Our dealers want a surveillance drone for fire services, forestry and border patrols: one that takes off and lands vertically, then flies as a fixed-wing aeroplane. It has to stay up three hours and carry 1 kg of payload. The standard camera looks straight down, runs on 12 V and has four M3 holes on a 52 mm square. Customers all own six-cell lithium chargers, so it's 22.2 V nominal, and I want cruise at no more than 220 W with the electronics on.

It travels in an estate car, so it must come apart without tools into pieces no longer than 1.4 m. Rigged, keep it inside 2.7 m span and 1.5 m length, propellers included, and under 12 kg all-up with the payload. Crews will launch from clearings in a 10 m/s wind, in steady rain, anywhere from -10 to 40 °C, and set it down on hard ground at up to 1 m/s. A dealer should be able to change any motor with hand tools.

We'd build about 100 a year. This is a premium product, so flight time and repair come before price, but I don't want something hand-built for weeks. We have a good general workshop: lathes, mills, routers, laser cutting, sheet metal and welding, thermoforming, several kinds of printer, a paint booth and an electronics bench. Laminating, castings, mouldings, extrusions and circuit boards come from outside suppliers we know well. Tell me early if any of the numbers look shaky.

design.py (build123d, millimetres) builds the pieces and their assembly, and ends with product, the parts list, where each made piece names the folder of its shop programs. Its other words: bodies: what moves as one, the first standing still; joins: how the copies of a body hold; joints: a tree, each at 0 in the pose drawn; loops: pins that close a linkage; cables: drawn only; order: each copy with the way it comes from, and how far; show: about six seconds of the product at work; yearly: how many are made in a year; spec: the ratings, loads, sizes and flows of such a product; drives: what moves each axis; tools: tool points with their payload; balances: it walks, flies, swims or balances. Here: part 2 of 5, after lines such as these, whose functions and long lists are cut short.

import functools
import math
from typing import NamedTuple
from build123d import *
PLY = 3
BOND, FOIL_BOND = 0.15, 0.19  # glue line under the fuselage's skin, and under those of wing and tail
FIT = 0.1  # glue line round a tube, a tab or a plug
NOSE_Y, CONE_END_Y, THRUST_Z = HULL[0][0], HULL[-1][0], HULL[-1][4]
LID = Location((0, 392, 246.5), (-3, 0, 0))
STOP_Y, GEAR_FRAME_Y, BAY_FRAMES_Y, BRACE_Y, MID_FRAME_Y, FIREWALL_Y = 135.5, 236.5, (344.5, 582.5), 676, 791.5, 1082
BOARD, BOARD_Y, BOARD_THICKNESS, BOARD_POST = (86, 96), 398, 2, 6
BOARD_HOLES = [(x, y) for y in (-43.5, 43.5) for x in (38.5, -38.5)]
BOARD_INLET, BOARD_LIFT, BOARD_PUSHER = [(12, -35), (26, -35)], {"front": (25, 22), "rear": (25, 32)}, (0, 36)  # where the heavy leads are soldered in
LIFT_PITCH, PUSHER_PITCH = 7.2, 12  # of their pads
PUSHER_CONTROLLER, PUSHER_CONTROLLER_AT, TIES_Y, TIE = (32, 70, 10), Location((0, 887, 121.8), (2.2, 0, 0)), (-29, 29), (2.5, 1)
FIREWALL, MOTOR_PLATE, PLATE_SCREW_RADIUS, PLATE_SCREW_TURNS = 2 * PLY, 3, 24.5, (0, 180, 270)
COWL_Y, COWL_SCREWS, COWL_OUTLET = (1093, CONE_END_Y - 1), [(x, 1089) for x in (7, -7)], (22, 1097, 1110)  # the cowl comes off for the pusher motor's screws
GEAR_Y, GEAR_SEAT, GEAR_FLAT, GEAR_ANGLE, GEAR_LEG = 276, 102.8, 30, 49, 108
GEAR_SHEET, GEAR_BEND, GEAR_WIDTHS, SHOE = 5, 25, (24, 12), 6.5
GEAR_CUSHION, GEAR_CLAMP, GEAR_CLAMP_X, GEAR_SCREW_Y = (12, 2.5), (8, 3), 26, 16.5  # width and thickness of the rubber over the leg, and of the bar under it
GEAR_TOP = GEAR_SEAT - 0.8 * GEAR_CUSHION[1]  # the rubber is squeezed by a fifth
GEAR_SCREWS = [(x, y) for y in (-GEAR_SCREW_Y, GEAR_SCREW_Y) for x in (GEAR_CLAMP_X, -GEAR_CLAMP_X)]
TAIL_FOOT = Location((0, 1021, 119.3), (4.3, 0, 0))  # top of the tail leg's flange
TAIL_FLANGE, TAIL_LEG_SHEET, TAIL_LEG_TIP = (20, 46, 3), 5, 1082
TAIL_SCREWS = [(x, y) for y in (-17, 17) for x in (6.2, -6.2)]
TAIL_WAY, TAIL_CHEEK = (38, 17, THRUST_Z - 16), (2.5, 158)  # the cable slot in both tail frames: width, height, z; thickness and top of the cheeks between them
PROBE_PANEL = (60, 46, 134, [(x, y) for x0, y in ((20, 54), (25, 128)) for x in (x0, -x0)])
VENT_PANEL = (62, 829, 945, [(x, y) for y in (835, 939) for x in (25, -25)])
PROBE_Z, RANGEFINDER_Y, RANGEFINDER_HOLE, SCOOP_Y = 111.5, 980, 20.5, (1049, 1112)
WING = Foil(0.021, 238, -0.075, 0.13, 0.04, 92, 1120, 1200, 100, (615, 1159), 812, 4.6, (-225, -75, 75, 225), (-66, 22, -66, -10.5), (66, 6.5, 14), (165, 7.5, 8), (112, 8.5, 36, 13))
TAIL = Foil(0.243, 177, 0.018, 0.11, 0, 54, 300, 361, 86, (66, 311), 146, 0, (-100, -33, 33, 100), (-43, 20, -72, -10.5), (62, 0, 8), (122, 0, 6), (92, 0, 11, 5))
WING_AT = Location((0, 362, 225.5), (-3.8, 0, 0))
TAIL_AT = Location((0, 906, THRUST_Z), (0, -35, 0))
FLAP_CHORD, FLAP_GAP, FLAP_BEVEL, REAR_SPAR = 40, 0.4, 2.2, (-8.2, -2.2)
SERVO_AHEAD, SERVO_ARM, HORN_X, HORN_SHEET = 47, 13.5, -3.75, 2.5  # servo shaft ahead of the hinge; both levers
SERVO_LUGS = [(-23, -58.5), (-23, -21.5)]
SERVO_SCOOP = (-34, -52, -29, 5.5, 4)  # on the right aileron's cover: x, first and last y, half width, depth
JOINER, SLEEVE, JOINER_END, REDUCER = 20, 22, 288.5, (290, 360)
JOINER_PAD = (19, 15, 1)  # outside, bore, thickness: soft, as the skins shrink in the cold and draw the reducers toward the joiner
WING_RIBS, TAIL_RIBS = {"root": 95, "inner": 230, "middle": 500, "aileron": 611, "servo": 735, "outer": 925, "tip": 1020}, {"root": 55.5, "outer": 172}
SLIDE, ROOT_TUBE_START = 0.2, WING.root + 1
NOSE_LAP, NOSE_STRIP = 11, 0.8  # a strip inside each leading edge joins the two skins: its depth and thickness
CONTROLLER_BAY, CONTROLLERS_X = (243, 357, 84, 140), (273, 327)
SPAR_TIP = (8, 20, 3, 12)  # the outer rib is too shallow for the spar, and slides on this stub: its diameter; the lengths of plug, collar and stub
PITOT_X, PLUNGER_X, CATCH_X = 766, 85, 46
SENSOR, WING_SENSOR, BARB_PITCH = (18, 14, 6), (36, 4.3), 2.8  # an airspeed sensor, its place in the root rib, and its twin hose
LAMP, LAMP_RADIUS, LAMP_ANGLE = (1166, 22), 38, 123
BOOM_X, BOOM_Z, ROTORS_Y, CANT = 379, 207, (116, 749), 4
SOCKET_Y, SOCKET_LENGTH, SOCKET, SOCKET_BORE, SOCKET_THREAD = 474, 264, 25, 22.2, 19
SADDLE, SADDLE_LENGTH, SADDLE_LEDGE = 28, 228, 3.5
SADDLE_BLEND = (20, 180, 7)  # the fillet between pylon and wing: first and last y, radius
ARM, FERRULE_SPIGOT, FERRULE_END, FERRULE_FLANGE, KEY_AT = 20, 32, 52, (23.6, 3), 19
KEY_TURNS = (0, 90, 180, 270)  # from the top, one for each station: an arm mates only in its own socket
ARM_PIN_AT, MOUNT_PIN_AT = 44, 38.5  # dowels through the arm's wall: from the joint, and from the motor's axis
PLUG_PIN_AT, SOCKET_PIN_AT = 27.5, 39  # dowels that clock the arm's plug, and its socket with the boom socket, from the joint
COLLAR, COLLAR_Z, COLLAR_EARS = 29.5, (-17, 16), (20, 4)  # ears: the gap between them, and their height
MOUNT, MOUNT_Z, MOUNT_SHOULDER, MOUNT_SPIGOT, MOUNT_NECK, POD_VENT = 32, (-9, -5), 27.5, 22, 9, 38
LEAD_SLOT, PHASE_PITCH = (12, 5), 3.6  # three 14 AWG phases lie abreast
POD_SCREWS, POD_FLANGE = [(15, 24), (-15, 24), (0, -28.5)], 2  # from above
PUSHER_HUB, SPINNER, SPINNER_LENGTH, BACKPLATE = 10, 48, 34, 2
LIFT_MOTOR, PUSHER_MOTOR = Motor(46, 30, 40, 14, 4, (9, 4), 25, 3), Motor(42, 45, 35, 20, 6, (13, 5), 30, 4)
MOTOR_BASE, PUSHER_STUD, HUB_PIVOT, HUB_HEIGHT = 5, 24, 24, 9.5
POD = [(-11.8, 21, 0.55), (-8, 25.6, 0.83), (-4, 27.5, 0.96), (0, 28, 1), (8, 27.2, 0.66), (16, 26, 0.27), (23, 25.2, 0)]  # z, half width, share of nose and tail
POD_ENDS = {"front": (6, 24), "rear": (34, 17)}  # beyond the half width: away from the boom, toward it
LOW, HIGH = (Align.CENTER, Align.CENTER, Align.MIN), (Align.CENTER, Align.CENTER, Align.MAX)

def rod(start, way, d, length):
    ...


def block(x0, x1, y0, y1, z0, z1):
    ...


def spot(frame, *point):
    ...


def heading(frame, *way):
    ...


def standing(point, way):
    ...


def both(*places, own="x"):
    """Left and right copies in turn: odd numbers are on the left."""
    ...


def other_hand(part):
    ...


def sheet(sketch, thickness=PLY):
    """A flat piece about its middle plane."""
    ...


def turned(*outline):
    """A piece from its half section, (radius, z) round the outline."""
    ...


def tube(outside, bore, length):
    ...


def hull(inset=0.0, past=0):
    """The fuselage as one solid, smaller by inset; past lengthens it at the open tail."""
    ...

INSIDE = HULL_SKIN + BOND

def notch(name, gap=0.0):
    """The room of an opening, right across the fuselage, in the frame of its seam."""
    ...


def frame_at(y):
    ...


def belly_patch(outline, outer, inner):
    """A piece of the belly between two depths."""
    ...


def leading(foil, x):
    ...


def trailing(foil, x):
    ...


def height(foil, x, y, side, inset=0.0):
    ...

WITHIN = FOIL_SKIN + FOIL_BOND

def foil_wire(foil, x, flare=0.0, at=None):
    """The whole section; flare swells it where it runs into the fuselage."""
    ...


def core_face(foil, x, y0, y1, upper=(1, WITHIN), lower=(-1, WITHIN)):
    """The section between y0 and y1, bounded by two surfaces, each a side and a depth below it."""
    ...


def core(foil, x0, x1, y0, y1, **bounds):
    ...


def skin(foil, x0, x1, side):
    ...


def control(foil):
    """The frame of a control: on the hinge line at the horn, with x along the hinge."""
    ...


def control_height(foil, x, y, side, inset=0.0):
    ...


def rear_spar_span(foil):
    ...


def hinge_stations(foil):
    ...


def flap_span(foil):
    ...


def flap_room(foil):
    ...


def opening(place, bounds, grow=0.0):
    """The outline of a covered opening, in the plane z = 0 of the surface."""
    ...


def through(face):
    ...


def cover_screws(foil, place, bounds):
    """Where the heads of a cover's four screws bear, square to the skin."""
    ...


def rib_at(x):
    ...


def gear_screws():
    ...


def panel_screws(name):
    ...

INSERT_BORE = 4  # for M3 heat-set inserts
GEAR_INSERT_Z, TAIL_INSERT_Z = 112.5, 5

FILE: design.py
def tail_frame(y, d, foot=()):
    """A ring with the sockets for one rod of each tail panel."""
    sides = both(TAIL_AT, own="z")
    with BuildPart() as yoke:
        with BuildSketch(frame_at(spot(TAIL_AT, 0, y, 0).Y)):
            with Locations((0, THRUST_Z)):
                Circle(60)
            with Locations((0, TAIL_WAY[2])):
                SlotOverall(*TAIL_WAY[:2], mode=Mode.SUBTRACT)
            with Locations((0, THRUST_Z + 19)):
                Circle(6.5, mode=Mode.SUBTRACT)
        extrude(amount=PLY / 2, both=True)
        add([*foot, *[rod(spot(side, -2, y, 0), heading(side, 1, 0, 0), d + 4.5, 60) for side in sides]])
        add(hull(INSIDE), mode=Mode.INTERSECT)
        add([rod(spot(side, 6, y, 0), heading(side, 1, 0, 0), d + 2 * FIT, 60) for side in sides], mode=Mode.SUBTRACT)
    return yoke.part


def make_tail_spar_frame():
    return tail_frame(TAIL.spar[0], TAIL.spar[2])


def make_tail_pin_frame():
    """Its foot takes the tail leg, and two cheeks carry the leg's moment forward to the spar frame."""
    (wide, high, way_z), (cheek, top), (foot, foot_top) = TAIL_WAY, TAIL_CHEEK, (TAIL_FLANGE[1] / 2 + 1, TAIL_INSERT_Z + 6)
    front, ring, heel = spot(TAIL_AT, 0, TAIL.spar[0], 0).Y + PLY / 2 + FIT, spot(TAIL_AT, 0, TAIL.pin[0], 0).Y, spot(TAIL_FOOT, 0, foot, foot_top)
    with BuildPart() as cradle:
        with BuildSketch(Plane.YZ.offset(wide / 2)):
            Polygon((front, 110), (heel.Y, 110), (heel.Y, heel.Z + 6), (ring + PLY / 2, top), (ring - 2 * PLY, top), (front, way_z), align=None)
        extrude(amount=cheek)
        add(block(RANGEFINDER_HOLE / 2 + 1, wide / 2 + 9, front, front + cheek, 110, way_z))  # bonded to the spar frame
        mirror(about=Plane.YZ)
        with BuildSketch(frame_at(front)):
            with Locations((0, way_z)):
                SlotOverall(wide - 1, high)
        extrude(amount=-cheek, mode=Mode.SUBTRACT)
        add(block(-wide / 2 - 1, wide / 2 + 1, -foot, foot, 0, foot_top).moved(TAIL_FOOT))
    with BuildPart() as frame:
        add(tail_frame(TAIL.pin[0], TAIL.pin[2], [cradle.part]))
        for x, y in TAIL_SCREWS:
            add([rod((x, y, z), (0, 0, 1), d, 12).moved(TAIL_FOOT) for z, d in ((-2, 3.4), (TAIL_INSERT_Z, INSERT_BORE))], mode=Mode.SUBTRACT)
    return frame.part


# ---------------------------------------------------------------- what is fixed to the belly


def panel_outline(panel):
    width, y0, y1, _ = panel
    with BuildSketch() as outline:
        with Locations((0, (y0 + y1) / 2)):
            RectangleRounded(width, y1 - y0, 6)
    return outline.sketch


def screw_holes(places, d, deep=9):
    return [rod(spot(p, 0, 0, 2), heading(p, 0, 0, -1), d, deep) for p in places]


def make_probe_panel():
    with BuildPart() as panel:
        add(belly_patch(panel_outline(PROBE_PANEL), -1.1, -0.1))
        with BuildPart(mode=Mode.PRIVATE) as keel:
            add(Solid.make_cone(7.2, 1.5, 36, Plane((0, 90, PROBE_Z), z_dir=(0, 36, -4))))
            add(hull(-0.6), mode=Mode.SUBTRACT)
        add(keel.part)
        add(rod((0, 80, PROBE_Z), (0, 1, 0), 13, 13))
        add([rod((0, 30, PROBE_Z), (0, 1, 0), 11.2, 60), rod((0, 80, PROBE_Z), (0, 1, 0), 6.6, 13)], mode=Mode.SUBTRACT)
        add(block(-3.4, 3.4, 93, 105, PROBE_Z - 2, 125), mode=Mode.SUBTRACT)  # the probe's barbs lie open to the inside
        with BuildSketch(Plane.XY.offset(100)):
            with Locations((0, 75)), GridLocations(21, 0, 2, 1):
                SlotOverall(26, 6, rotation=90)  # cooling air for computer and radio
        extrude(amount=30, mode=Mode.SUBTRACT)
        add(screw_holes(panel_screws("probe"), 2.5), mode=Mode.SUBTRACT)
    return panel.part


TIE_BAR = 2.2


def make_vent_panel():
    with BuildPart() as panel:
        add(belly_patch(panel_outline(VENT_PANEL), -1.1, -0.1))
        with BuildPart(mode=Mode.PRIVATE) as rails:  # they carry the pusher's controller
            with Locations(PUSHER_CONTROLLER_AT), GridLocations(PUSHER_CONTROLLER[0] - 1.8, 0, 2, 1):
                Box(1.8, PUSHER_CONTROLLER[1], 10, align=HIGH)
            with Locations(*[PUSHER_CONTROLLER_AT * Pos(0, y, -TIE_BAR) for y in TIES_Y]):
                Box(40, TIE[0] + 1, TIE[1] + 1, align=HIGH, mode=Mode.SUBTRACT)
            add(hull(-0.6), mode=Mode.INTERSECT)
        add(rails.part)
        with BuildSketch(Plane.XY.offset(100)):
            with Locations((0, 886)), GridLocations(0, 33, 1, 3), GridLocations(15, 5.6, 2, 5):
                Rectangle(13, 3)
        extrude(amount=30, mode=Mode.SUBTRACT)
        add(screw_holes(panel_screws("vent"), 2.5), mode=Mode.SUBTRACT)
    return panel.part


PILOT = 1.7  # for 2.2 mm thread-forming screws


def backing(panel, name):
    width, y0, y1, screws = panel
    with BuildSketch() as ring:
        add(panel_outline(panel))
        with Locations((0, (y0 + y1) / 2)):
            RectangleRounded(width - 7, y1 - y0 - 7, 3, mode=Mode.SUBTRACT)
        for x, y in screws:
            with Locations((x * 0.93, y)):
                Rectangle(14, 10)
        add(panel_outline(panel), mode=Mode.INTERSECT)
    with BuildPart() as frame:
        add(belly_patch(ring.sketch, INSIDE, INSIDE + 4.2))
        add([rod(spot(p, 0, 0, -4.5), heading(p, 0, 0, -1), 6, 5.5) for p in panel_screws(name)])
        add(screw_holes(panel_screws(name), PILOT, 13), mode=Mode.SUBTRACT)
    return frame.part


def make_probe_backing():
    return backing(PROBE_PANEL, "probe")


def make_vent_backing():
    return backing(VENT_PANEL, "vent")


def make_scoop():
    def horn(wall):
        rows = [(SCOOP_Y[0] - 6 + 9 * wall, 2, 127, 2.5), (SCOOP_Y[0] + 26, 10, 130, 10), (SCOOP_Y[1] + wall, 15.5, 137, 20)]
        return Solid.make_loft([Wire([Edge.make_ellipse(high, half - wall * (half > 2), Plane((0, y, z + wall), (0, 0, 1), (0, 1, 0)))]) for y, half, z, high in rows])

    with BuildPart() as scoop:
        add(horn(0))
        add([horn(1.2), hull(-0.1)], mode=Mode.SUBTRACT)
    return scoop.part


def make_gear_pad():
    """Its four posts guide the leg, and the clamps are screwed home on them."""
    half, post = GEAR_WIDTHS[0] / 2 + 2 * FIT, GEAR_SEAT - GEAR_TOP + GEAR_SHEET
    with BuildPart() as pad:
        with BuildSketch(Plane.XY.offset(GEAR_SEAT)):
            with Locations((0, GEAR_Y)):
                Rectangle(2 * GEAR_CLAMP_X, GEAR_WIDTHS[0] + 2)
                with GridLocations(2 * GEAR_CLAMP_X, 0, 2, 1):
                    RectangleRounded(GEAR_CUSHION[0], 2 * (2 * GEAR_SCREW_Y - half) + 2, 3)
        extrude(amount=12)
        with BuildSketch(Plane.XY.offset(GEAR_SEAT - post)):
            with Locations(*[(x, GEAR_Y + y) for x, y in GEAR_SCREWS]):
                RectangleRounded(GEAR_CLAMP[0], 2 * (GEAR_SCREW_Y - half), 2)
        extrude(amount=12 + post)
        add(hull(-0.08), mode=Mode.SUBTRACT)
        add([rod(p.position, (0, 0, 1), 3.4, 25) for p in gear_screws()], mode=Mode.SUBTRACT)
    return pad.part


def make_gear_cushion():
    """The leg rocks on it as it springs, and so pries no screw."""
    with BuildSketch() as rubber:
        Rectangle(GEAR_CUSHION[0], GEAR_WIDTHS[0])
    return sheet(rubber.sketch, GEAR_CUSHION[1])


def make_gear_clamp():
    """The aluminium leg bears no screw holes where it bends most, so two bars hold it"""
    with BuildSketch() as bar:
        RectangleRounded(GEAR_CLAMP[0], 2 * GEAR_SCREW_Y + GEAR_CLAMP[0], 2)
        with GridLocations(0, 2 * GEAR_SCREW_Y, 1, 2):
            Circle(1.7, mode=Mode.SUBTRACT)
    return sheet(bar.sketch, GEAR_CLAMP[1])


GEAR_KNEE = Location((GEAR_FLAT, 0, -GEAR_SHEET - GEAR_BEND), (0, GEAR_ANGLE, 0)) * Pos(0, 0, GEAR_BEND)  # underside of the left leg, where it begins
GEAR_OUTLINE = [(x, side * GEAR_WIDTHS[k] / 2) for side in (-1, 1) for x, k in [(0, 0), (14, 0), (GEAR_LEG - 8, 1), (GEAR_LEG, 1)][::-side]]


def make_main_leg():
    """It springs back from a landing at 1.3 m/s."""
    top = GEAR_WIDTHS[0] / 2
    with BuildPart() as leg:
        add(block(0, GEAR_FLAT, -top, top, -GEAR_SHEET, 0))
        revolve(leg.faces().sort_by(Axis.X)[-1], Axis((GEAR_FLAT, 0, -GEAR_SHEET - GEAR_BEND), (0, 1, 0)), GEAR_ANGLE)
        with BuildSketch(GEAR_KNEE):
            Polygon(*GEAR_OUTLINE, align=None)
        extrude(amount=GEAR_SHEET)
        mirror(about=Plane.YZ)
    return leg.part


GEAR = Pos(0, GEAR_Y, GEAR_TOP)
SHOE_SINK = (spot(GEAR * GEAR_KNEE, GEAR_LEG, 0, GEAR_SHEET / 2).Z - SHOE) / math.sin(math.radians(GEAR_ANGLE))  # from the leg's end to the shoe's axis
SHOE_AT = GEAR * GEAR_KNEE * Pos(GEAR_LEG + SHOE_SINK, 0, GEAR_SHEET / 2) * Rot(0, -90, 0)


def make_shoe():
    with BuildPart() as shoe:
        with BuildSketch():
            SlotOverall(26, 2 * SHOE, rotation=90)
            split(bisect_by=Plane.YZ)
        revolve(axis=Axis.Y)
        with Locations((0, 0, SHOE_SINK)):
            Box(GEAR_SHEET + FIT, GEAR_WIDTHS[1] + FIT, 20, align=LOW, mode=Mode.SUBTRACT)
    return shoe.part


def make_tail_leg_pad():
    with BuildPart() as pad:
        with BuildSketch():
            RectangleRounded(*TAIL_FLANGE[:2], 4)
            with Locations(*TAIL_SCREWS):
                Circle(1.7, mode=Mode.SUBTRACT)
        extrude(amount=10)
        add(hull(-0.08).moved(TAIL_FOOT.inverse()), mode=Mode.SUBTRACT)
    return pad.part


TANG = 22


def make_tail_leg_flange():
    with BuildSketch() as flange:
        RectangleRounded(*TAIL_FLANGE[:2], 4)
        Rectangle(TAIL_LEG_SHEET + 2 * FIT, TANG + 2 * FIT, mode=Mode.SUBTRACT)
        with Locations(*TAIL_SCREWS):
            Circle(1.7, mode=Mode.SUBTRACT)
    return sheet(flange.sketch, TAIL_FLANGE[2])


def make_tail_leg():
    under, round_end = -TAIL_FLANGE[2], 5
    tip = spot(TAIL_FOOT.inverse(), 0, TAIL_LEG_TIP, round_end)
    with BuildSketch() as blade:
        with BuildLine():
            edge = Polyline((tip.Y - round_end * 0.92, tip.Z - round_end * 0.39), (-17, under), (-TANG / 2, under), (-TANG / 2, -0.3), (TANG / 2, -0.3), (TANG / 2, under), (17, under), (17, under - 12), (tip.Y + round_end * 0.95, tip.Z + round_end * 0.31))
            ThreePointArc(edge @ 1, (tip.Y, tip.Z - round_end), edge @ 0)
        make_face()
    return sheet(blade.sketch, TAIL_LEG_SHEET)


def make_power_board():
    with BuildPart() as board:
        with BuildSketch():
            RectangleRounded(*BOARD, 4)
            with Locations(*BOARD_HOLES):
                Circle(1.6, mode=Mode.SUBTRACT)
            with Locations(*BOARD_INLET):
                Circle(2.2, mode=Mode.SUBTRACT)  # for the pack's leads
            with Locations(*[(side * x, y) for x, y in BOARD_LIFT.values() for side in (1, -1)]), GridLocations(LIFT_PITCH, 0, 2, 1):
                Circle(1.5, mode=Mode.SUBTRACT)
            with Locations(BOARD_PUSHER), GridLocations(PUSHER_PITCH, 0, 2, 1):
                Circle(3.75 / 2, mode=Mode.SUBTRACT)
        extrude(amount=BOARD_THICKNESS)
    return board.part


# ---------------------------------------------------------------- wing and tail


SADDLE_SIDES = (BOOM_X - SADDLE / 2 - BOND, BOOM_X + SADDLE / 2 + BOND)
SADDLE_NOTCH, PITOT_NOTCH = 176, (8, 2.6)  # where the boom comes up through the upper skin; width and depth


def pitot_room():
    return block(PITOT_X - PITOT_NOTCH[0] / 2, PITOT_X + PITOT_NOTCH[0] / 2, 0, leading(WING, PITOT_X) + PITOT_NOTCH[1], -20, 20)


def wing_upper_skin(pitot):
    with BuildPart() as upper:
        add(skin(WING, WING.root, WING.knee, 1))
        add([flap_room(WING), block(*SADDLE_SIDES, SADDLE_NOTCH, 250, -20, 40)] + [pitot_room()] * pitot, mode=Mode.SUBTRACT)
    return upper.part


def make_wing_upper_skin_left():
    return wing_upper_skin(True)


def make_wing_upper_skin_right():
    return other_hand(wing_upper_skin(False))


def wing_outer_skin(pitot):
    with BuildPart() as lower:
        add(skin(WING, SADDLE_SIDES[1], WING.knee, -1))
        add([flap_room(WING), through(opening(control(WING), WING.bay))] + [pitot_room()] * pitot, mode=Mode.SUBTRACT)
    return lower.part


def make_wing_outer_skin_left():
    return wing_outer_skin(True)


def make_wing_outer_skin_right():
    return other_hand(wing_outer_skin(False))


@functools.cache
def make_wing_inner_skin_left():
    with BuildPart() as lower:
        add(skin(WING, WING.root, SADDLE_SIDES[0], -1))
        add(through(opening(Location(), CONTROLLER_BAY)), mode=Mode.SUBTRACT)
    return lower.part


def make_wing_inner_skin_right():
    return other_hand(make_wing_inner_skin_left())


@functools.cache
def tail_skin(side):
    with BuildPart() as shell:
        add(skin(TAIL, TAIL.root, TAIL.knee, side))
        add(flap_room(TAIL), mode=Mode.SUBTRACT)
        if side < 0:
            add(through(opening(control(TAIL), TAIL.bay)), mode=Mode.SUBTRACT)
    return shell.part


def make_tail_upper_skin_left():
    return tail_skin(1)


def make_tail_upper_skin_right():
    return other_hand(tail_skin(1))


def make_tail_lower_skin_left():
    return tail_skin(-1)


def make_tail_lower_skin_right():
    return other_hand(tail_skin(-1))


def rib(foil, x, holes=(), slots=(), thickness=PLY, seats=(), nose=NOSE_LAP + 0.3):
    """holes: y, z, diameter; slots: first and last y, height; seats: y, z, width, height; nose: how far it begins behind the leading edge."""
    thin = x + thickness / 2
    aft = trailing(foil, thin) - (22 if thin < foil.flap[0] else FLAP_CHORD - REAR_SPAR[0] + 0.1)
    with BuildSketch() as web:
        add(core_face(foil, thin, leading(foil, thin) + nose, aft).moved(rib_at(thin).inverse()))
        for y, z, d in holes:
            with Locations((y, z)):
                Circle(d / 2 + FIT / 2, mode=Mode.SUBTRACT)
        for y0, y1, high in slots:
            with Locations(((y0 + y1) / 2, sum(height(foil, x, (y0 + y1) / 2, side) for side in (1, -1)) / 2)):
                SlotOverall(y1 - y0, high, mode=Mode.SUBTRACT)
        for y, z, wide, high in seats:
            with Locations((y, z)):
                Rectangle(wide + 2 * FIT, high + 2 * FIT, mode=Mode.SUBTRACT)
    return sheet(web.sketch, thickness)


def sliding(foil, d=None):
    return *foil.spar[:2], (d or foil.spar[2]) + SLIDE - FIT


def make_wing_root_rib():
    return rib(WING, WING_RIBS["root"], [sliding(WING, SLEEVE), WING.pin], thickness=2 * PLY, seats=[WING.plug, (*WING_SENSOR, *SENSOR[:2])], nose=4)


def make_wing_inner_rib():
    return rib(WING, WING_RIBS["inner"], [sliding(WING, SLEEVE)], [(24, 48, 11), (86, 142, 16)])


def make_wing_middle_rib():
    return rib(WING, WING_RIBS["middle"], [sliding(WING)], [(28, 52, 10), (82, 128, 11)])


def make_wing_aileron_rib():
    return rib(WING, WING_RIBS["aileron"], [sliding(WING)], [(36, 50, 7), (80, 124, 10)])


def make_wing_servo_rib():
    return rib(WING, WING_RIBS["servo"], [sliding(WING)], [(33, 55, 8), (80, 120, 10)])


def make_wing_outer_rib():
    return rib(WING, WING_RIBS["outer"], [sliding(WING, SPAR_TIP[0])], [(36, 53, 7), (80, 108, 8)])


def make_wing_tip_rib():
    return rib(WING, WING_RIBS["tip"], slots=[(40, 98, 7)])


def make_tail_root_rib():
    return rib(TAIL, TAIL_RIBS["root"], [TAIL.spar, TAIL.pin], [(32, 52, 7)], seats=[TAIL.plug], nose=4)


def make_tail_outer_rib():
    return rib(TAIL, TAIL_RIBS["outer"], [sliding(TAIL)], [(76, 112, 6)])


TIP_SPIGOT = 7


@functools.cache
def nose_strip(foil, x0, x1):
    """A channel that both skins lap over."""

    def nose(ends, front, rear, depth):
        stations = [ends[0] + (ends[1] - ends[0]) * k / 8 for k in range(9)]
        return Solid.make_loft([core_face(foil, x, leading(foil, x) + front, leading(foil, x) + rear, (1, depth), (-1, depth)).outer_wire() for x in stations], True)

    with BuildPart() as strip:
        add(nose((x0, x1), 3, NOSE_LAP, WITHIN))
        add(nose((x0 - 1, x1 + 1), 3 + NOSE_STRIP, NOSE_LAP + 1, WITHIN + NOSE_STRIP), mode=Mode.SUBTRACT)
    return strip.part


def make_inner_nose_strip_left():
    return nose_strip(WING, WING.root + 2 * PLY + 0.5, BOOM_X - SADDLE / 2 - SADDLE_LEDGE - 0.5)


def make_middle_nose_strip_left():
    return nose_strip(WING, BOOM_X + SADDLE / 2 + SADDLE_LEDGE + 0.5, PITOT_X - PITOT_NOTCH[0] / 2)


def make_outer_nose_strip_left():
    return nose_strip(WING, PITOT_X + PITOT_NOTCH[0] / 2, WING.knee - TIP_SPIGOT - 0.5)


def make_inner_nose_strip_right():
    return other_hand(make_inner_nose_strip_left())


def make_middle_nose_strip_right():
    return other_hand(make_middle_nose_strip_left())


def make_outer_nose_strip_right():
    return other_hand(make_outer_nose_strip_left())


def make_tail_nose_strip():
    return nose_strip(TAIL, TAIL.root + PLY + 0.5, TAIL.knee - TIP_SPIGOT - 0.5)


def rear_spar_section(foil):
    """Its corners, in the frame of the control."""
    x0, x1 = rear_spar_span(foil)
    fits = lambda y, side: side * min(side * control_height(foil, x0 + (x1 - x0) * k / 6, y, side, WITHIN) for k in range(7))
    return [(y, round(fits(y, side), 2)) for y, side in ((REAR_SPAR[0], -1), (REAR_SPAR[1], -1), (REAR_SPAR[1], 1), (REAR_SPAR[0], 1))]


HINGE_PIN, HINGE_LEGS, HINGE_CLEAR, HINGE_RELIEF = 2.5, (8.8, 15), 5, 2.4


def rear_spar(foil):
    x0, x1 = rear_spar_span(foil)
    with BuildPart() as spar:
        with BuildSketch(Plane.YZ):
            Polygon(*rear_spar_section(foil), align=None)
        extrude(amount=(x1 - x0) / 2, both=True)
        add([rod((x, 0, 0), (0, -1, 0), HINGE_PIN + FIT, 20) for x in foil.hinges], mode=Mode.SUBTRACT)
    return spar.part


def make_wing_rear_spar():
    return rear_spar(WING)


def make_tail_rear_spar():
    return rear_spar(TAIL)


def flap_section(foil):
    corners = [(FLAP_BEVEL, -1), (FLAP_CHORD, -1), (FLAP_CHORD, 1), *[(FLAP_CHORD / 2, 1)] * bool(foil.camber), (FLAP_BEVEL, 1)]
    return [(0, 0)] + [(y, round(control_height(foil, 50, y, side), 1)) for y, side in corners]


HORN_TONGUE, HORN_SLOT = (8, 20), (16, HORN_SHEET + 2 * FIT)


def flap_lean(foil):
    (y0, z0), (y1, z1) = flap_section(foil)[1:3]
    return math.degrees(math.atan2(z1 - z0, y1 - y0))


@functools.cache
def flap(foil):
    x0, x1 = flap_span(foil)
    with BuildPart() as strip:
        with BuildSketch(Plane.YZ.offset(x0)):
            Polygon(*flap_section(foil), align=None)
        extrude(amount=x1 - x0)
        for x in hinge_stations(foil):
            add([rod((x, -1, 0), (0, 1, 0), HINGE_PIN + FIT, HINGE_LEGS[1] + 2), rod((x, -1, 0), (0, 1, 0), HINGE_CLEAR, HINGE_RELIEF + 1)], mode=Mode.SUBTRACT)
            add(Solid.make_cone(HINGE_CLEAR / 2, 0, 0.3 * HINGE_CLEAR, Plane((x, HINGE_RELIEF, 0), z_dir=(0, 1, 0))), mode=Mode.SUBTRACT)  # the drill's point
        with BuildSketch(Plane(Rot(flap_lean(foil), 0, 0))):  # square to the underside
            with Locations((HORN_X, sum(HORN_TONGUE) / 2)):
                SlotOverall(*HORN_SLOT, rotation=90)
        extrude(amount=20, both=True, mode=Mode.SUBTRACT)
    return strip.part


def make_aileron_left():
    return flap(WING)


def make_aileron_right():
    return other_hand(flap(WING))


def make_ruddervator():
    return flap(TAIL)


def make_horn():
    front, rear = HORN_TONGUE
    with BuildSketch() as horn:
        Polygon((-1.6, -11.3), (front - 2, -6.3), (front, -6.3), (front, 1.2), (rear, 1.2), (rear, -7), (1.2, -15.9), align=None)
        with Locations((0, -SERVO_ARM)):
            Circle(2.8)
            Circle(1, mode=Mode.SUBTRACT)  # M2
    return sheet(horn.sketch, HORN_SHEET)


def bay_frame(foil, place, bounds, extra, ways):
    """A wall between the skins round an opening, with bosses for its cover; extra: what else it carries; ways: y, z, width and height of its cable slots."""
    x0, x1, y0, y1 = bounds
    box = opening(place, bounds, 2).bounding_box()
    screws = cover_screws(foil, place, bounds)
    with BuildPart() as frame:
        add(through(opening(place, bounds, 1.4)))
        add(through(opening(place, bounds, -1.2)), mode=Mode.SUBTRACT)
        add([rod((p.position.X, p.position.Y, -20), (0, 0, 1), 7.4, 50) for p in screws] + [solid.moved(place) for solid in extra])
        add(core(foil, box.min.X, box.max.X, box.min.Y, box.max.Y), mode=Mode.INTERSECT)
        add(screw_holes(screws, PILOT, 9.3), mode=Mode.SUBTRACT)
        with BuildSketch(*[Plane(place * rib_at(x)) for x in (x0, x1)]):
            for y, z, wide, high in ways:
                with Locations((y, z)):
                    SlotOverall(wide, high)
        extrude(amount=4, both=True, mode=Mode.SUBTRACT)
        add(rod((0, *foil.spar[:2]), (1, 0, 0), foil.spar[2] + 2 * SLIDE, 1200), mode=Mode.SUBTRACT)
    return frame.part


SERVO_LUG = 2


@functools.cache
def servo_frame(foil):
    (x, front), (_, rear) = SERVO_LUGS
    posts = [block(x - 3.2, x + 3.2, foil.bay[2], front + 3, SERVO_LUG / 2, 30), block(x - 3.2, x + 3.2, rear - 3, foil.bay[3], SERVO_LUG / 2, 30)]
    with BuildPart() as frame:
        add(bay_frame(foil, control(foil), foil.bay, posts, [(-38, 0, 7, 6) if foil is WING else (-38, 0, 5, 4)]))
        if foil is WING:  # the spar stands in the front wall
            add(block(foil.bay[0] + 8, foil.bay[1] - 8, foil.bay[2] - 2, foil.bay[2] + 1.3, -2.6, 6.4).moved(control(foil)), mode=Mode.SUBTRACT)
        add([rod((*lug, 0), (0, 0, 1), PILOT, 20).moved(control(foil)) for lug in SERVO_LUGS], mode=Mode.SUBTRACT)
    return frame.part


def make_aileron_servo_frame_left():
    return servo_frame(WING)


def make_aileron_servo_frame_right():
    return other_hand(servo_frame(WING))


def make_tail_servo_frame_left():
    return servo_frame(TAIL)


def make_tail_servo_frame_right():
    return other_hand(servo_frame(TAIL))


CONTROLLER_Y, CONTROLLER_TOP = 112, 9


@functools.cache
def make_controller_frame_left():
    bridges = [block(x - 5, x + 5, *CONTROLLER_BAY[2:], CONTROLLER_TOP, CONTROLLER_TOP + 2) for x in CONTROLLERS_X]
    return bay_frame(WING, Location(), CONTROLLER_BAY, bridges, [(CONTROLLER_Y, 5, 38, 5), (102, 14.3, 14, 5), (122, 13.8, 8, 5.5)])


def make_controller_frame_right():
    return other_hand(make_controller_frame_left())


def cover(foil, place, bounds, cuts):
    box = opening(place, bounds, 2).bounding_box()
    with BuildPart() as lid:
        add(core(foil, box.min.X, box.max.X, box.min.Y, box.max.Y, upper=(-1, WITHIN - 0.08), lower=(-1, 0)))
        add(through(opening(place, bounds, -0.4)), mode=Mode.INTERSECT)
        add(screw_holes(cover_screws(foil, place, bounds), 2.5) + [solid.moved(place) for solid in cuts], mode=Mode.SUBTRACT)
    return lid.part


@functools.cache
def servo_cover(foil, vented=False):
    """Its slot is open to the rear, so that it lifts off over the pushrod."""
    vents = [block(-58, -42, y + 5 * k, y + 5 * k + 2.4, -30, 10) for y in (-57, -36) for k in range(4)]
    return cover(foil, control(foil), foil.bay, [block(-6.5, 6.5, -SERVO_AHEAD - 10, 0, -30, 10)] + vents * vented)


def make_aileron_cover_left():
    return servo_cover(WING, True)


def make_aileron_cover_right():
    """A small scoop, open to the rear, lets the air out of the servo's bay."""
    x, y0, y1, half, deep = SERVO_SCOOP

    def horn(wall):
        rows = [(y0 + 6 * wall, 2, 1.5), (y1 + wall, half, deep + 0.6)]
        skin_z = lambda y: control_height(WING, x, y, -1)
        return Solid.make_loft([Wire.make_polygon([(x + way * (wide - wall), y, skin_z(y) + z) for way, z in ((-1, 0.6 + 2 * wall), (1, 0.6 + 2 * wall), (1, 0.6 + wall - high), (-1, 0.6 + wall - high))]) for y, wide, high in rows], True).moved(control(WING))

    with BuildPart() as lid:
        add([servo_cover(WING), horn(0)])
        add(horn(0.8), mode=Mode.SUBTRACT)
    return other_hand(lid.part)


def make_tail_cover_left():
    return servo_cover(TAIL)


def make_tail_cover_right():
    return other_hand(servo_cover(TAIL))


@functools.cache
def make_controller_cover_left():
    slots = [block(x + 7 * k - 19, x + 7 * k - 16, y - 8, y + 8, -20, 10) for x in CONTROLLERS_X for k in range(6) for y in (CONTROLLER_Y - 13, CONTROLLER_Y + 13)]
    return cover(WING, Location(), CONTROLLER_BAY, slots)


def make_controller_cover_right():
    return other_hand(make_controller_cover_left())

def link_fairing(foil):
    """The blister over a servo's arm and pushrod, in the frame of the control."""
    half, bottom, shoulder, end = 8.4, -20.6, -SERVO_AHEAD - 7, 9

    def blister(wall):
        wires = []
        for turn in (78, 62, 42, 21, 0):
            size = math.cos(math.radians(turn))
            wide, deep = (half - wall) * size**0.6, -6 + (bottom + wall + 6) * size
            at = lambda x, z: Vector(x, shoulder - (17 - wall) * math.sin(math.radians(turn)), z)
            sides = Wire.make_polygon([at(wide, deep + wide), at(wide, 2), at(-wide, 2), at(-wide, deep + wide)], close=False)
            wires.append(Wire([*sides.edges(), Edge.make_three_point_arc(at(-wide, deep + wide), at(0, deep), at(wide, deep + wide))]))
        return [Solid.make_loft(wires), Solid.extrude(Face(wires[-1]), (0, end - shoulder + wall, 0))]

    skin_line = [(y, min(control_height(foil, x, y, -1) for x in (-half, half)) - 0.05) for y in range(-74, 0, 6)]
    with BuildPart() as fairing:
        add(blister(0))
        add(blister(1.2), mode=Mode.SUBTRACT)
        with BuildSketch(Plane.YZ):
            with BuildLine():
                rim = Spline(*skin_line)
                Polyline(rim @ 1, (-1.5, -7.6), (end + 1, -12), (end + 1, 5), (-74, 5), rim @ 0)  # clear of the surface at full throw
            make_face()
        extrude(amount=20, both=True, mode=Mode.SUBTRACT)
    return fairing.part


def make_aileron_fairing():
    return link_fairing(WING)


def make_tail_fairing():
    return link_fairing(TAIL)


@functools.cache
def tip_form(foil):
    return Solid.make_loft([foil_wire(foil, foil.knee + FIT + (foil.end - foil.knee - FIT) * math.sin(math.radians(turn))) for turn in range(0, 86, 7)])


def tip(foil, hollow):
    """hollow: its last x, and its first y at both ends."""
    x0, aft = foil.knee - TIP_SPIGOT, trailing(foil, foil.knee + (foil.rake < 0) * 40) - FLAP_CHORD + REAR_SPAR[0] - 0.5
    depths = dict(upper=(1, WITHIN + 1.1), lower=(-1, WITHIN + 1.1))
    with BuildPart() as cap:
        add(tip_form(foil))
        add(core(foil, x0, foil.knee + 1, leading(foil, foil.knee + 1) + 4, aft))  # spigot
        add(Solid.make_loft([core_face(foil, x, y, aft - 1.5, **depths).outer_wire() for x, y in ((x0 - 1, hollow[1]), (hollow[0], hollow[2]))], True), mode=Mode.SUBTRACT)
        add(flap_room(foil), mode=Mode.SUBTRACT)
    return cap.part


LAMP_WAY = Vector(math.cos(math.radians(LAMP_ANGLE)), math.sin(math.radians(LAMP_ANGLE)))
LAMP_AT = standing(Vector(*LAMP, 2.5) + LAMP_WAY * (LAMP_RADIUS - 0.15), -LAMP_WAY)


@functools.cache
def make_wing_tip_left():
    with BuildPart() as cap:
        add(tip(WING, (1168, 36, 68)))
        add([rod((*LAMP, -20), (0, 0, 1), 2 * LAMP_RADIUS, 50), rod(LAMP_AT.position, LAMP_WAY, 4, 12)], mode=Mode.SUBTRACT)
    return cap.part


def make_wing_tip_right():
    return other_hand(make_wing_tip_left())


def make_tail_tip():
    wall = dict(upper=(1, 1.1), lower=(-1, 1.1))
    sections = [core_face(TAIL, x, leading(TAIL, x) + 3, trailing(TAIL, x) - 9, **wall).outer_wire() for x in (TAIL.knee + 2.5, 316, 329, 340, 348, 354)]
    with BuildPart() as cap:
        add(tip(TAIL, (TAIL.knee + 5, 84, 84)))
        add(Solid.make_loft(sections, True) - flap_room(TAIL).moved(Pos(1.3, -1.3, 0)), mode=Mode.SUBTRACT)
    return cap.part


@functools.cache
def make_lamp_lens_left():
    with BuildPart() as lens:
        add(tip_form(WING))
        add(rod((*LAMP, -20), (0, 0, 1), 2 * LAMP_RADIUS - 2 * FIT, 50), mode=Mode.INTERSECT)
        add([rod(LAMP_AT.position + LAMP_WAY, -LAMP_WAY, d, deep) for d, deep in ((6, 2.2), (5.1, 10))], mode=Mode.SUBTRACT)
    return lens.part


def make_lamp_lens_right():
    return other_hand(make_lamp_lens_left())


def root_fairing(foil, place, flares, pockets, tube_d, wall):
    """It fills from the fuselage's skin to the root of a panel, with its feather edge bedded in the glue; flares: distance from the root, and how much it swells there."""
    y, z, wide, high = foil.plug
    with BuildPart() as fairing:
        add(Solid.make_loft([foil_wire(foil, foil.root, flare, foil.root - FIT - back) for back, flare in flares]))
        add(hull(-0.1).moved(place.inverse()), mode=Mode.SUBTRACT)
        for y0, y1 in pockets:
            add(Solid.extrude(core_face(foil, foil.root, y0, y1, (1, wall), (-1, wall)).moved(Pos(-2, 0, 0)), (-50, 0, 0)), mode=Mode.SUBTRACT)
        add([rod((0, *row), (1, 0, 0), d + 2 * FIT, 100) for *row, d in ((*foil.spar[:2], tube_d), foil.pin)], mode=Mode.SUBTRACT)
        add(block(0, 100, y - wide / 2 - FIT, y + wide / 2 + FIT, z - high / 2 - FIT, z + high / 2 + FIT), mode=Mode.SUBTRACT)
    return fairing.part


PLUNGER_SEAT, CATCH_SEAT, PIN_GROOVE, CATCH_HOLE = WING.pin[1] + 2.6 + 11, 12, (4.4, 1.5), 3.6  # the groove's width and depth
LATCH_BUSH = (9, 6, 8)  # outside, thread M6 x 0.75, length


@functools.cache
def make_wing_root_fairing_left():
    at = (PLUNGER_X, WING.pin[0])
    with BuildPart() as fairing:
        add(root_fairing(WING, WING_AT, [(0, 0), (8, 1.5), (18, 6), (32, 16), (46, 28)], [(10, 51)], SLEEVE, 2.4))
        add(notch("lid", -0.5).moved(WING_AT.inverse() * LID), mode=Mode.SUBTRACT)
        add(rod((*at, 14), (0, 0, 1), 12.5, PLUNGER_SEAT - 14))  # boss of the latch
        add(rod((*at, PLUNGER_SEAT - LATCH_BUSH[2]), (0, 0, 1), LATCH_BUSH[0] + 2 * FIT, 30), mode=Mode.SUBTRACT)
        add(rod((*at, WING.pin[1]), (0, 0, 1), 6.5, 30), mode=Mode.SUBTRACT)
    return fairing.part


def make_wing_root_fairing_right():
    return other_hand(make_wing_root_fairing_left())


def make_latch_bush():
    return tube(*LATCH_BUSH)


@functools.cache
def make_tail_root_fairing_left():
    at = (CATCH_X, TAIL.pin[0])
    with BuildPart() as fairing:
        add(root_fairing(TAIL, TAIL_AT, [(0, 0), (8, 0.5), (16, 2.5), (26, 7), (36, 13)], [(18, 55), (69, 84), (100, 115), (129, 160)], TAIL.spar[2], 1.5))
        add(block(-60, 60, COWL_Y[0], CONE_END_Y, 100, 250).moved(TAIL_AT.inverse()), mode=Mode.SUBTRACT)
        add(rod((*at, 4), (0, 0, 1), 12.5, CATCH_SEAT - 4))  # boss of the latch
        add([rod((*at, CATCH_SEAT - LATCH_BUSH[2]), (0, 0, 1), LATCH_BUSH[0] + 2 * FIT, 30), rod((*at, 0), (0, 0, 1), 4, 12)], mode=Mode.SUBTRACT)
    return fairing.part


def make_tail_root_fairing_right():
    return other_hand(make_tail_root_fairing_left())


def root_pin_outline(foil, rib_thickness, tip_x, groove_x=None):
    """A pin with a head behind the root rib; the wing's has a groove for its latch. z runs inboard from the head."""
    r, head, (wide, deep) = foil.pin[2] / 2 - 0.02, foil.root + rib_thickness, PIN_GROOVE
    length, neck = head - tip_x, foil.pin[2] / 2 - deep
    groove = [(radius, head - groove_x + way * wide / 2) for radius, way in ((r, -1), (neck, -1), (neck, 1), (r, 1))] if groove_x else []
    return [(0, -2), (r + 1.5, -2), (r + 1.5, 0), (r, 0), *groove, (r, length - 1), (r - 0.4, length), (0, length)]


WING_PIN, TAIL_PIN, CATCH_Z = root_pin_outline(WING, 2 * PLY, 43, PLUNGER_X), root_pin_outline(TAIL, PLY, 20), TAIL.root + PLY - CATCH_X


def make_wing_pin():
    return turned(*WING_PIN)


def make_tail_pin():
    """The latch drops 2 deep into its cross hole, by which the bonding jig clocks it."""
    with BuildPart() as catch:
        add(turned(*TAIL_PIN))
        with Locations(Location((0, 0, CATCH_Z), (0, 90, 0))):
            Cylinder(CATCH_HOLE / 2, 2 * TAIL.pin[2], mode=Mode.SUBTRACT)
    return catch.part


def make_spar_reducer():
    outside, bore, length = JOINER / 2 - FIT / 2, WING.spar[2] / 2 + FIT / 2, REDUCER[1] - REDUCER[0]
    return turned((bore + 0.5, 0), (outside - 0.5, 0), (outside, 0.5), (outside, length - 0.5), (outside - 0.5, length), (bore + 0.5, length), (bore, length - 0.5), (bore, 0.5))


def make_joiner_pad():
    return tube(*JOINER_PAD)


def make_spar_tip():
    """z runs outboard from the spar's end."""
    d, plug, collar, stub = SPAR_TIP
    r, bore, end = WING.spar[2] / 2, WING.spar[2] / 2 - 1 - FIT / 2, collar + stub
    return turned((0, -plug), (bore - 0.5, -plug), (bore, 0.5 - plug), (bore, 0), (r, 0), (r, collar / 2), (d / 2, collar), (d / 2, end - 0.5), (d / 2 - 0.5, end), (0, end))


PITOT_AT = frame_at(0) * Pos(PITOT_X, 0.4, 0.2 - leading(WING, PITOT_X))


WING_PITOT_TAIL, BARB = 19, (1.6, 4)


def make_pitot_block():
    """The probe is laid in from above, with its hoses on, before the upper skin."""
    nose = leading(WING, PITOT_X + 7)
    with BuildPart() as holder:
        add(core(WING, PITOT_X - 7, PITOT_X + 7, nose + NOSE_LAP + 0.2, nose + WING_PITOT_TAIL - 0.5))
        add([rod(PITOT_AT.position, (0, 1, 0), 4.2, 30), block(PITOT_X - 2.1, PITOT_X + 2.1, 0, 60, PITOT_AT.position.Z, 20)], mode=Mode.SUBTRACT)
    return holder.part


# ---------------------------------------------------------------- booms

BOOM = Location((BOOM_X, SOCKET_Y, BOOM_Z), (0, CANT, 0))
ROTORS = [Location((BOOM_X, y, BOOM_Z), (0, CANT, 0)) * Rot(0, 0, turn) for y, turn in zip(ROTORS_Y, (0, 180))]  # the boom lies toward +y
JOINTS = [BOOM * Plane((0, way * SOCKET_LENGTH / 2, 0), (0, 0, 1), (0, way, 0)).location for way in (-1, 1)]  # z out along the arm, x up
ARM_LENGTHS = [abs(y - SOCKET_Y) - SOCKET_LENGTH / 2 - FERRULE_FLANGE[1] - MOUNT_SHOULDER for y in ROTORS_Y]
WIRE_SLOT, KEY_SLOT, KEY, DOWEL_HOLE = (12, 60), 2.6, 2.5, 2.55
SOCKET_PINS_Z = (SOCKET_PIN_AT - SOCKET_LENGTH / 2, SOCKET_LENGTH / 2 - SOCKET_PIN_AT)
SADDLE_PINS = [Pos(-BOOM_X, 0, 0) * WING_AT.inverse() * joint * Pos(0, 0, -SOCKET_PIN_AT) for joint in JOINTS]  # in the left saddle


def dowel_hole(z, turn=0, start=5):
    """Out from the axis of an arm or a socket, which is z; turn is measured from the top, which is x."""
    return rod((start, 0, z), (1, 0, 0), DOWEL_HOLE, 35).moved(Rot(0, 0, turn))


def saddle_blend(way):
    """way: 1 outboard, -1 inboard. It lies under the lower skin."""
    y0, y1, radius = SADDLE_BLEND
    wires = []
    for k in range(9):
        y, r, side = y0 + (y1 - y0) * k / 8, 1.5 + (radius - 1.5) * math.sin(math.pi * k / 8), SADDLE / 2 - 0.1
        top = min(height(WING, BOOM_X + way * x, y, -1) for x in (side, side + r)) - FIT
        at = lambda out, down: Vector(way * (side + out), y, top - down)
        corner = r * (1 - math.sqrt(0.5))
        straight = Wire.make_polygon([at(0, r + 0.5), at(-2, r + 0.5), at(-2, 0), at(r, 0), at(r, 0.5)], close=False)
        wires.append(Wire([*straight.edges(), Edge.make_three_point_arc(at(r, 0.5), at(corner, corner + 0.5), at(0, r + 0.5))]))
    return Solid.make_loft(wires)


@functools.cache
def make_boom_saddle_left():
    """The rib that carries a boom: its barrel shows under the wing, and its dowel holes set the rotors' lean. It is centred on the boom, in the wing's frame."""
    half, x = SADDLE / 2, BOOM_X + SADDLE / 2 + SADDLE_LEDGE
    axis = Pos(-BOOM_X, 0, 0) * WING_AT.inverse() * Pos(BOOM_X, SOCKET_Y, BOOM_Z)
    front, rear, along = spot(axis, 0, -SADDLE_LENGTH / 2, 0), spot(axis, 0, SADDLE_LENGTH / 2, 0), heading(axis, 0, 1, 0)
    nose = leading(WING, BOOM_X + half)
    flat = lambda face, shift=0: face.moved(Pos(shift - face.center().X, 0, 0))
    with BuildPart() as saddle:
        extrude(flat(core_face(WING, x, nose + 4, SADDLE_NOTCH - 2)), amount=half + SADDLE_LEDGE, both=True)
        with BuildSketch(Plane.YZ):  # the pylon, from the barrel's axis up into the wing
            Polygon((nose + 5, front.Z + 0.8), (SADDLE_NOTCH + 30, spot(axis, 0, 94, 0).Z), (SADDLE_NOTCH + 1, height(WING, BOOM_X, SADDLE_NOTCH, 1)), (SADDLE_NOTCH + 1, 3), (nose + 8, -0.2), (nose, -0.2), (nose + 0.6, -3), (nose + 4, -8), align=None)
        extrude(amount=half - 0.05, both=True)
        add([rod(front, along, SADDLE, SADDLE_LENGTH), saddle_blend(1), saddle_blend(-1)])
        add([rod(front - along, along, SOCKET + 2 * FIT, SADDLE_LENGTH + 2), rod((-30, *WING.spar[:2]), (1, 0, 0), WING.spar[2] + FIT, 60)], mode=Mode.SUBTRACT)
        for y0, y1, floor in ((nose + 10, 55, -2), (77, 146, 1), (149, 160, 1)):
            with BuildPart(mode=Mode.PRIVATE) as window:
                extrude(flat(core_face(WING, x, y0, y1, (1, WITHIN + 1.6), (-1, WITHIN + 1.6))), amount=30, both=True)
                add(block(-30, 30, 0, 200, floor, 40), mode=Mode.INTERSECT)
            add(window.part, mode=Mode.SUBTRACT)
        add(block(-7, 7, -WIRE_SLOT[1] / 2, WIRE_SLOT[1] / 2, 0, 17).moved(axis), mode=Mode.SUBTRACT)
        add([dowel_hole(0).moved(place) for place in SADDLE_PINS], mode=Mode.SUBTRACT)
    return saddle.part


def make_boom_saddle_right():
    return other_hand(make_boom_saddle_left())


SOCKET_SEAT = FERRULE_SPIGOT + 13


def key_slots(n):
    """Of socket 1 (left) or 2 (right), whose z points aft: the end, and the turn from the top."""
    return [(-1, -KEY_TURNS[n - 1] % 360), (1, KEY_TURNS[n + 1])]


def boom_socket(n):
    r, bore, end = SOCKET / 2, SOCKET_BORE / 2, SOCKET_LENGTH / 2
    half = [(11, end - SOCKET_SEAT), (bore, end - SOCKET_SEAT), (bore, end - 0.3), (bore + 0.3, end), (r - 0.5, end), (r, end - 0.5)]
    with BuildPart() as socket:
        add(turned(*half, *[(x, -z) for x, z in half[::-1]]))  # M25 x 1 at both ends
        with BuildSketch(Plane.YZ.offset(6)):
            SlotOverall(*WIRE_SLOT[::-1], rotation=90)
        extrude(amount=10, mode=Mode.SUBTRACT)
        for way, turn in key_slots(n):
            with BuildSketch(Plane(Rot(0, 0, turn) * rib_at(6))):
                with Locations((0, way * end)):
                    SlotOverall(2 * KEY_AT + 4, KEY_SLOT, rotation=90)
            extrude(amount=10, mode=Mode.SUBTRACT)
        add([dowel_hole(z) for z in SOCKET_PINS_Z], mode=Mode.SUBTRACT)
    return socket.part


def make_boom_socket_left():
    return boom_socket(1)


def make_boom_socket_right():
    return boom_socket(2)


SPIGOT, FERRULE_BORE, PLUG_BORE, PLUG_DEPTH = ARM - 2.1, 15.5, 18, 9
FERRULE = [(PLUG_BORE / 2 + 0.3, -FERRULE_SPIGOT), (SOCKET_BORE / 2 - 0.6, -FERRULE_SPIGOT), (SOCKET_BORE / 2 - 0.03, -FERRULE_SPIGOT + 1), (SOCKET_BORE / 2 - 0.03, 0), (FERRULE_FLANGE[0] / 2, 0), (FERRULE_FLANGE[0] / 2, FERRULE_FLANGE[1]),
           (SPIGOT / 2, FERRULE_FLANGE[1]), (SPIGOT / 2, FERRULE_END - 1), (SPIGOT / 2 - 0.4, FERRULE_END), (FERRULE_BORE / 2, FERRULE_END),
           (FERRULE_BORE / 2, PLUG_DEPTH - FERRULE_SPIGOT), (PLUG_BORE / 2, PLUG_DEPTH - FERRULE_SPIGOT), (PLUG_BORE / 2, 0.3 - FERRULE_SPIGOT)]
FERRULE_HOLES = [*[(-KEY_AT, turn) for turn in KEY_TURNS], (-PLUG_PIN_AT, 0), (ARM_PIN_AT, 180)]


def make_ferrule():
    """Its long end is bonded and dowelled two and a half diameters deep in the arm."""
    with BuildPart() as ferrule:
        add(turned(*FERRULE))
        add([dowel_hole(z, turn) for z, turn in FERRULE_HOLES], mode=Mode.SUBTRACT)
    return ferrule.part


def arm_tube(length):
    with BuildPart() as arm:
        add(tube(ARM, ARM - 2, length))
        add([dowel_hole(ARM_PIN_AT - FERRULE_FLANGE[1], 180), dowel_hole(length + MOUNT_SHOULDER - MOUNT_PIN_AT)], mode=Mode.SUBTRACT)
    return arm.part


COLLAR_RELIEF, COLLAR_BORE, RING_CORD = -1, ARM + 0.5, 2.5
RING_GROOVE = (ARM + 4, 6, 9.3)  # diameter, first and last z: the O-ring is squeezed by a fifth, and its drag locks the collar
COLLAR_OUTLINE = [(SOCKET / 2 + 0.3, COLLAR_Z[0]), (COLLAR / 2 - 0.5, COLLAR_Z[0]), (COLLAR / 2, COLLAR_Z[0] + 0.5), (COLLAR / 2, COLLAR_Z[1] - 0.8), (COLLAR / 2 - 0.8, COLLAR_Z[1]), (COLLAR_BORE / 2, COLLAR_Z[1]),
                  (COLLAR_BORE / 2, RING_GROOVE[2]), (RING_GROOVE[0] / 2, RING_GROOVE[2]), (RING_GROOVE[0] / 2, RING_GROOVE[1]), (COLLAR_BORE / 2, RING_GROOVE[1]), (COLLAR_BORE / 2, FERRULE_FLANGE[1]),
                  (SOCKET / 2 + 0.2, FERRULE_FLANGE[1]), (SOCKET / 2 + 0.2, COLLAR_RELIEF), (SOCKET / 2, COLLAR_RELIEF), (SOCKET / 2, COLLAR_Z[0] + 0.3)]


def make_collar():
    with BuildPart() as collar:
        add(turned(*COLLAR_OUTLINE))  # M25 x 1
        with Locations((0, 0, COLLAR_Z[1])):
            Box(COLLAR_EARS[0], 2 * COLLAR, COLLAR_EARS[1], align=HIGH, mode=Mode.SUBTRACT)
    return collar.part


MOUNT_WALL, MOUNT_BORE, MOUNT_CENTRE, SLEEVE_LENGTH = 3.5, (14, MOUNT_SPIGOT), 11, 4  # the bore: diameter and depth
MOUNT_NOTCH = 6  # length of the notch in the wall, through which the motor's bullet plugs come out
LEAD_Z, MOUNT_POINT = MOUNT_Z[1] + LEAD_SLOT[1] / 2, MOUNT_BORE[0] / 2 * math.tan(math.radians(20))  # the drill's point


def make_motor_mount():
    """Its underside shows in the pod's floor. Four M3 on a 25 circle."""
    low, seat = MOUNT_Z
    wall, end = MOUNT_SHOULDER - MOUNT_WALL, MOUNT_SHOULDER + MOUNT_SPIGOT
    with BuildPart() as mount:
        with BuildSketch(Plane.XY.offset(low)) as plate:
            Circle(MOUNT / 2)
            Rectangle(ARM, MOUNT_SHOULDER, align=(Align.CENTER, Align.MIN))
            fillet(plate.vertices().filter_by_position(Axis.Y, 1, MOUNT / 2), MOUNT_NECK)
            Circle(MOUNT_CENTRE / 2, mode=Mode.SUBTRACT)
            with PolarLocations(LIFT_MOTOR.circle / 2, 4):
                Circle(1.7, mode=Mode.SUBTRACT)
        extrude(amount=seat - low)
        add(block(-ARM / 2, ARM / 2, wall, MOUNT_SHOULDER, low, -low))
        add(rod((0, MOUNT_SHOULDER, 0), (0, 1, 0), SPIGOT, MOUNT_SPIGOT))
        add(rod((0, end, 0), (0, -1, 0), *MOUNT_BORE), mode=Mode.SUBTRACT)
        add(Solid.make_cone(MOUNT_BORE[0] / 2, 0, MOUNT_POINT, Plane((0, end - MOUNT_BORE[1], 0), z_dir=(0, -1, 0))), mode=Mode.SUBTRACT)
        chamfer(mount.edges().group_by(Axis.Y)[-1], 0.5)
        with BuildSketch(Plane.XY.offset(seat)):
            with Locations((0, wall)):
                RectangleRounded(LEAD_SLOT[0], 2 * MOUNT_NOTCH, MOUNT_NOTCH / 2)
        extrude(amount=ARM, mode=Mode.SUBTRACT)
        add(rod((0, MOUNT_PIN_AT, 0), (0, 0, 1), DOWEL_HOLE, ARM), mode=Mode.SUBTRACT)
    return mount.part


def make_lead_sleeve():
    with BuildPart() as sleeve:
        with BuildSketch():
            SlotOverall(LEAD_SLOT[0] + 0.2, LEAD_SLOT[1] + 0.2)
            SlotOverall(LEAD_SLOT[0] - 1, LEAD_SLOT[1] - 1, mode=Mode.SUBTRACT)
        extrude(amount=SLEEVE_LENGTH)
    return sleeve.part


def pod_half(which, side):
    far, near = POD_ENDS[which]
    rows = [row for row in POD if row[0] * side >= 0]

    def form(wall):
        wires = []
        for z, half, share in rows:
            points = []
            for k in range(20):
                c, s = math.cos(k * math.pi / 10), math.sin(k * math.pi / 10)
                extra = (near if s > 0 else far * (1 - wall / 12)) * share  # the wall is wider where it slopes
                points.append(Vector((half - wall) * c, (half - wall) * s + extra * math.copysign(abs(s) ** 5, s), z))
            wires.append(Wire([Edge.make_spline(points, periodic=True, parameters=list(range(21)))]))
        return Solid.make_loft(wires)

    wall, tongue = MOUNT_SHOULDER - MOUNT_WALL + 0.3, LEAD_SLOT[0] / 2 - 1
    with BuildPart() as room:
        add(form(1.4) if side > 0 else form(1.8) & block(-40, 40, -80, 80, MOUNT_Z[0] - FIT, 1))
        add([rod((*at, -15), (0, 0, 1), 7 if side > 0 else 6, 45) for at in POD_SCREWS], mode=Mode.SUBTRACT)  # bosses
        if side > 0:
            add(block(-tongue, tongue, wall, 60, -MOUNT_Z[0], 14), mode=Mode.SUBTRACT)
    with BuildPart() as pod:
        add(form(0))
        add(rod((0, 26, 0), (0, 1, 0), ARM + 2.4, near + 38 - 26) & block(-20, 20, 0, 90, min(20 * side, 0), max(20 * side, 0)))
        add(room.part, mode=Mode.SUBTRACT)
        add([rod((0, 20, 0), (0, 1, 0), ARM + 2 * FIT, 60), block(-ARM / 2 - 0.3, ARM / 2 + 0.3, 15, MOUNT_SHOULDER + 0.3, MOUNT_Z[0] - FIT, -MOUNT_Z[0] + 0.3)], mode=Mode.SUBTRACT)
        if side < 0:
            Cylinder(POD_VENT / 2, 40, mode=Mode.SUBTRACT)  # the air that cools the motor leaves round the mount
            add([rod((*at, 1), (0, 0, -1), PILOT, 6.5) for at in POD_SCREWS], mode=Mode.SUBTRACT)
        else:
            add(block(-tongue, tongue, wall, wall + 2.7, 0, 12))  # it holds the leads' sleeve down in the mount's notch, clear of the bell
            add([rod((*at, z), (0, 0, 1), d, 30) for at in POD_SCREWS for z, d in ((-1, 2.5), (POD_FLANGE, 4.8))], mode=Mode.SUBTRACT)
    return pod.part


def make_front_pod_top():
    return pod_half("front", 1)


def make_front_pod_bottom():
    return pod_half("front", -1)


def make_rear_pod_top():
    return pod_half("rear", 1)


def make_rear_pod_bottom():
    return pod_half("rear", -1)


# ---------------------------------------------------------------- pusher

PUSHER = Plane((0, FIREWALL_Y + FIREWALL / 2 + MOTOR_PLATE, THRUST_Z), (1, 0, 0), (0, 1, 0)).location  # z aft along the shaft
BACKPLATE_OUTLINE = [(4.05, 0), (SPINNER / 2, 0), (SPINNER / 2, 1), (SPINNER / 2 - 1.6, 1), (SPINNER / 2 - 1.6, BACKPLATE), (4.05, BACKPLATE)]
SPINNER_SEAT = PUSHER_STUD + 3


def make_spinner_backplate():
    return turned(*BACKPLATE_OUTLINE)


def make_spinner():
    r = SPINNER / 2
    with BuildPart() as cone:
        with BuildSketch(Plane.XZ):
            with BuildLine():
                outer = Spline((r, 1), (r - 1, 14), (r - 6.5, 27), (3.2, SPINNER_LENGTH), tangents=((-0.03, 1), (-1, 0.1)))
                inner = Spline((r - 1.5, 1), (r - 2.5, 13.8), (r - 7.7, 26), (5, SPINNER_LENGTH - 1.9), tangents=((-0.03, 1), (-1, 0.16)))
                Polyline(outer @ 1, (3.2, SPINNER_SEAT), (1.7, SPINNER_SEAT), (1.7, PUSHER_STUD), (5, PUSHER_STUD), inner @ 1)
                Line(outer @ 0, inner @ 0)
            make_face()
        revolve(axis=Axis.Z)
        with BuildSketch(Plane.YZ):
            with Locations((0, 3)):
                RectangleRounded(17, 38, 5)  # for the blades, spread or folded
        extrude(amount=30, both=True, mode=Mode.SUBTRACT)
    return cone.part


# ---------------------------------------------------------------- bought units


def motor_base(m):
    with BuildPart() as base:
        with BuildSketch():
            Circle(m.circle / 2 + 5)
            with PolarLocations(m.circle / 2 + 4, 4, 45):
                Circle(5, mode=Mode.SUBTRACT)
            with PolarLocations(m.circle / 2, 4):
                Circle(m.screw / 2, mode=Mode.SUBTRACT)
        extrude(amount=MOTOR_BASE)
        Cylinder(m.bearing[0] / 2 + 2.5, m.height - 4.5, align=LOW)
        Cylinder(m.bearing[0] / 2 - 1, 2 * m.height, mode=Mode.SUBTRACT)
        with Locations(*[(0, 0, z) for z in bearing_heights(m)]):
            Cylinder(m.bearing[0] / 2, m.bearing[1], align=LOW, mode=Mode.SUBTRACT)
    return base.part


def bearing_heights(m):
    return 0, m.height - 4.5 - m.bearing[1]


def motor_stator(m):
    middle = (MOTOR_BASE + m.height - 3) / 2
    with BuildPart() as stator:
        with Locations((0, 0, middle)):
            Cylinder(m.stator / 2, m.stack)
            Cylinder(m.stator / 2 - 1.5, m.stack + 6)  # the coils
            Cylinder(m.bearing[0] / 2 + 2.5, m.height, mode=Mode.SUBTRACT)
            with PolarLocations(m.stator * 0.45, 12, 15):
                Box(m.stator * 0.3, 1.2, m.height, mode=Mode.SUBTRACT)
    return stator.part


def motor_magnets(m):
    with BuildPart() as ring:
        with Locations((0, 0, (MOTOR_BASE + m.height - 3) / 2)):
            Cylinder(m.bell / 2 - 1, m.stack)
            Cylinder(m.stator / 2 + 0.3, m.stack, mode=Mode.SUBTRACT)
            with PolarLocations(m.stator / 2, 14):
                Box(3, 1.2, m.stack, mode=Mode.SUBTRACT)
    return ring.part


def motor_bell(m):
    r, top = m.bell / 2, m.height
    with BuildPart() as bell:
        add(turned((0, -1.5), (m.shaft / 2 + 1, -1.5), (m.shaft / 2 + 1, -0.05), (m.shaft / 2 - 0.02, -0.05), (m.shaft / 2 - 0.02, top - 4.45), (m.shaft / 2 + 1, top - 4.45), (m.shaft / 2 + 1, top - 4), (9, top - 4), (9, top - 3),
                   (r - 1, top - 3), (r - 1, MOTOR_BASE + 2), (r, MOTOR_BASE + 2), (r, top - 2.4), (r - 1, top - 1.4), (10, top - 1.4), (10, top), (0, top)))
        with Locations((0, 0, top - 2)), PolarLocations((r + 9) / 2, 6, 30):
            Cylinder((r - 15) / 2 + 0.8, 4, mode=Mode.SUBTRACT)
    return bell.part


def make_lift_motor_base():
    return motor_base(LIFT_MOTOR)


def make_lift_motor_stator():
    return motor_stator(LIFT_MOTOR)


def make_lift_motor_magnets():
    return motor_magnets(LIFT_MOTOR)


def make_lift_motor_bearing():
    return tube(LIFT_MOTOR.bearing[0], LIFT_MOTOR.shaft, LIFT_MOTOR.bearing[1])


HUB_SCREWS, HUB_SEAT = (6, -6), 8.5


def make_lift_motor_bell():
    with BuildPart() as bell:
        add(motor_bell(LIFT_MOTOR))
        add(rod((0, 0, LIFT_MOTOR.height), (0, 0, 1), 3.96, 4))  # pilot
        add([rod((x, 0, LIFT_MOTOR.height - 4), (0, 0, 1), 3, 5) for x in HUB_SCREWS], mode=Mode.SUBTRACT)
    return bell.part


def make_pusher_motor_base():
    return motor_base(PUSHER_MOTOR)
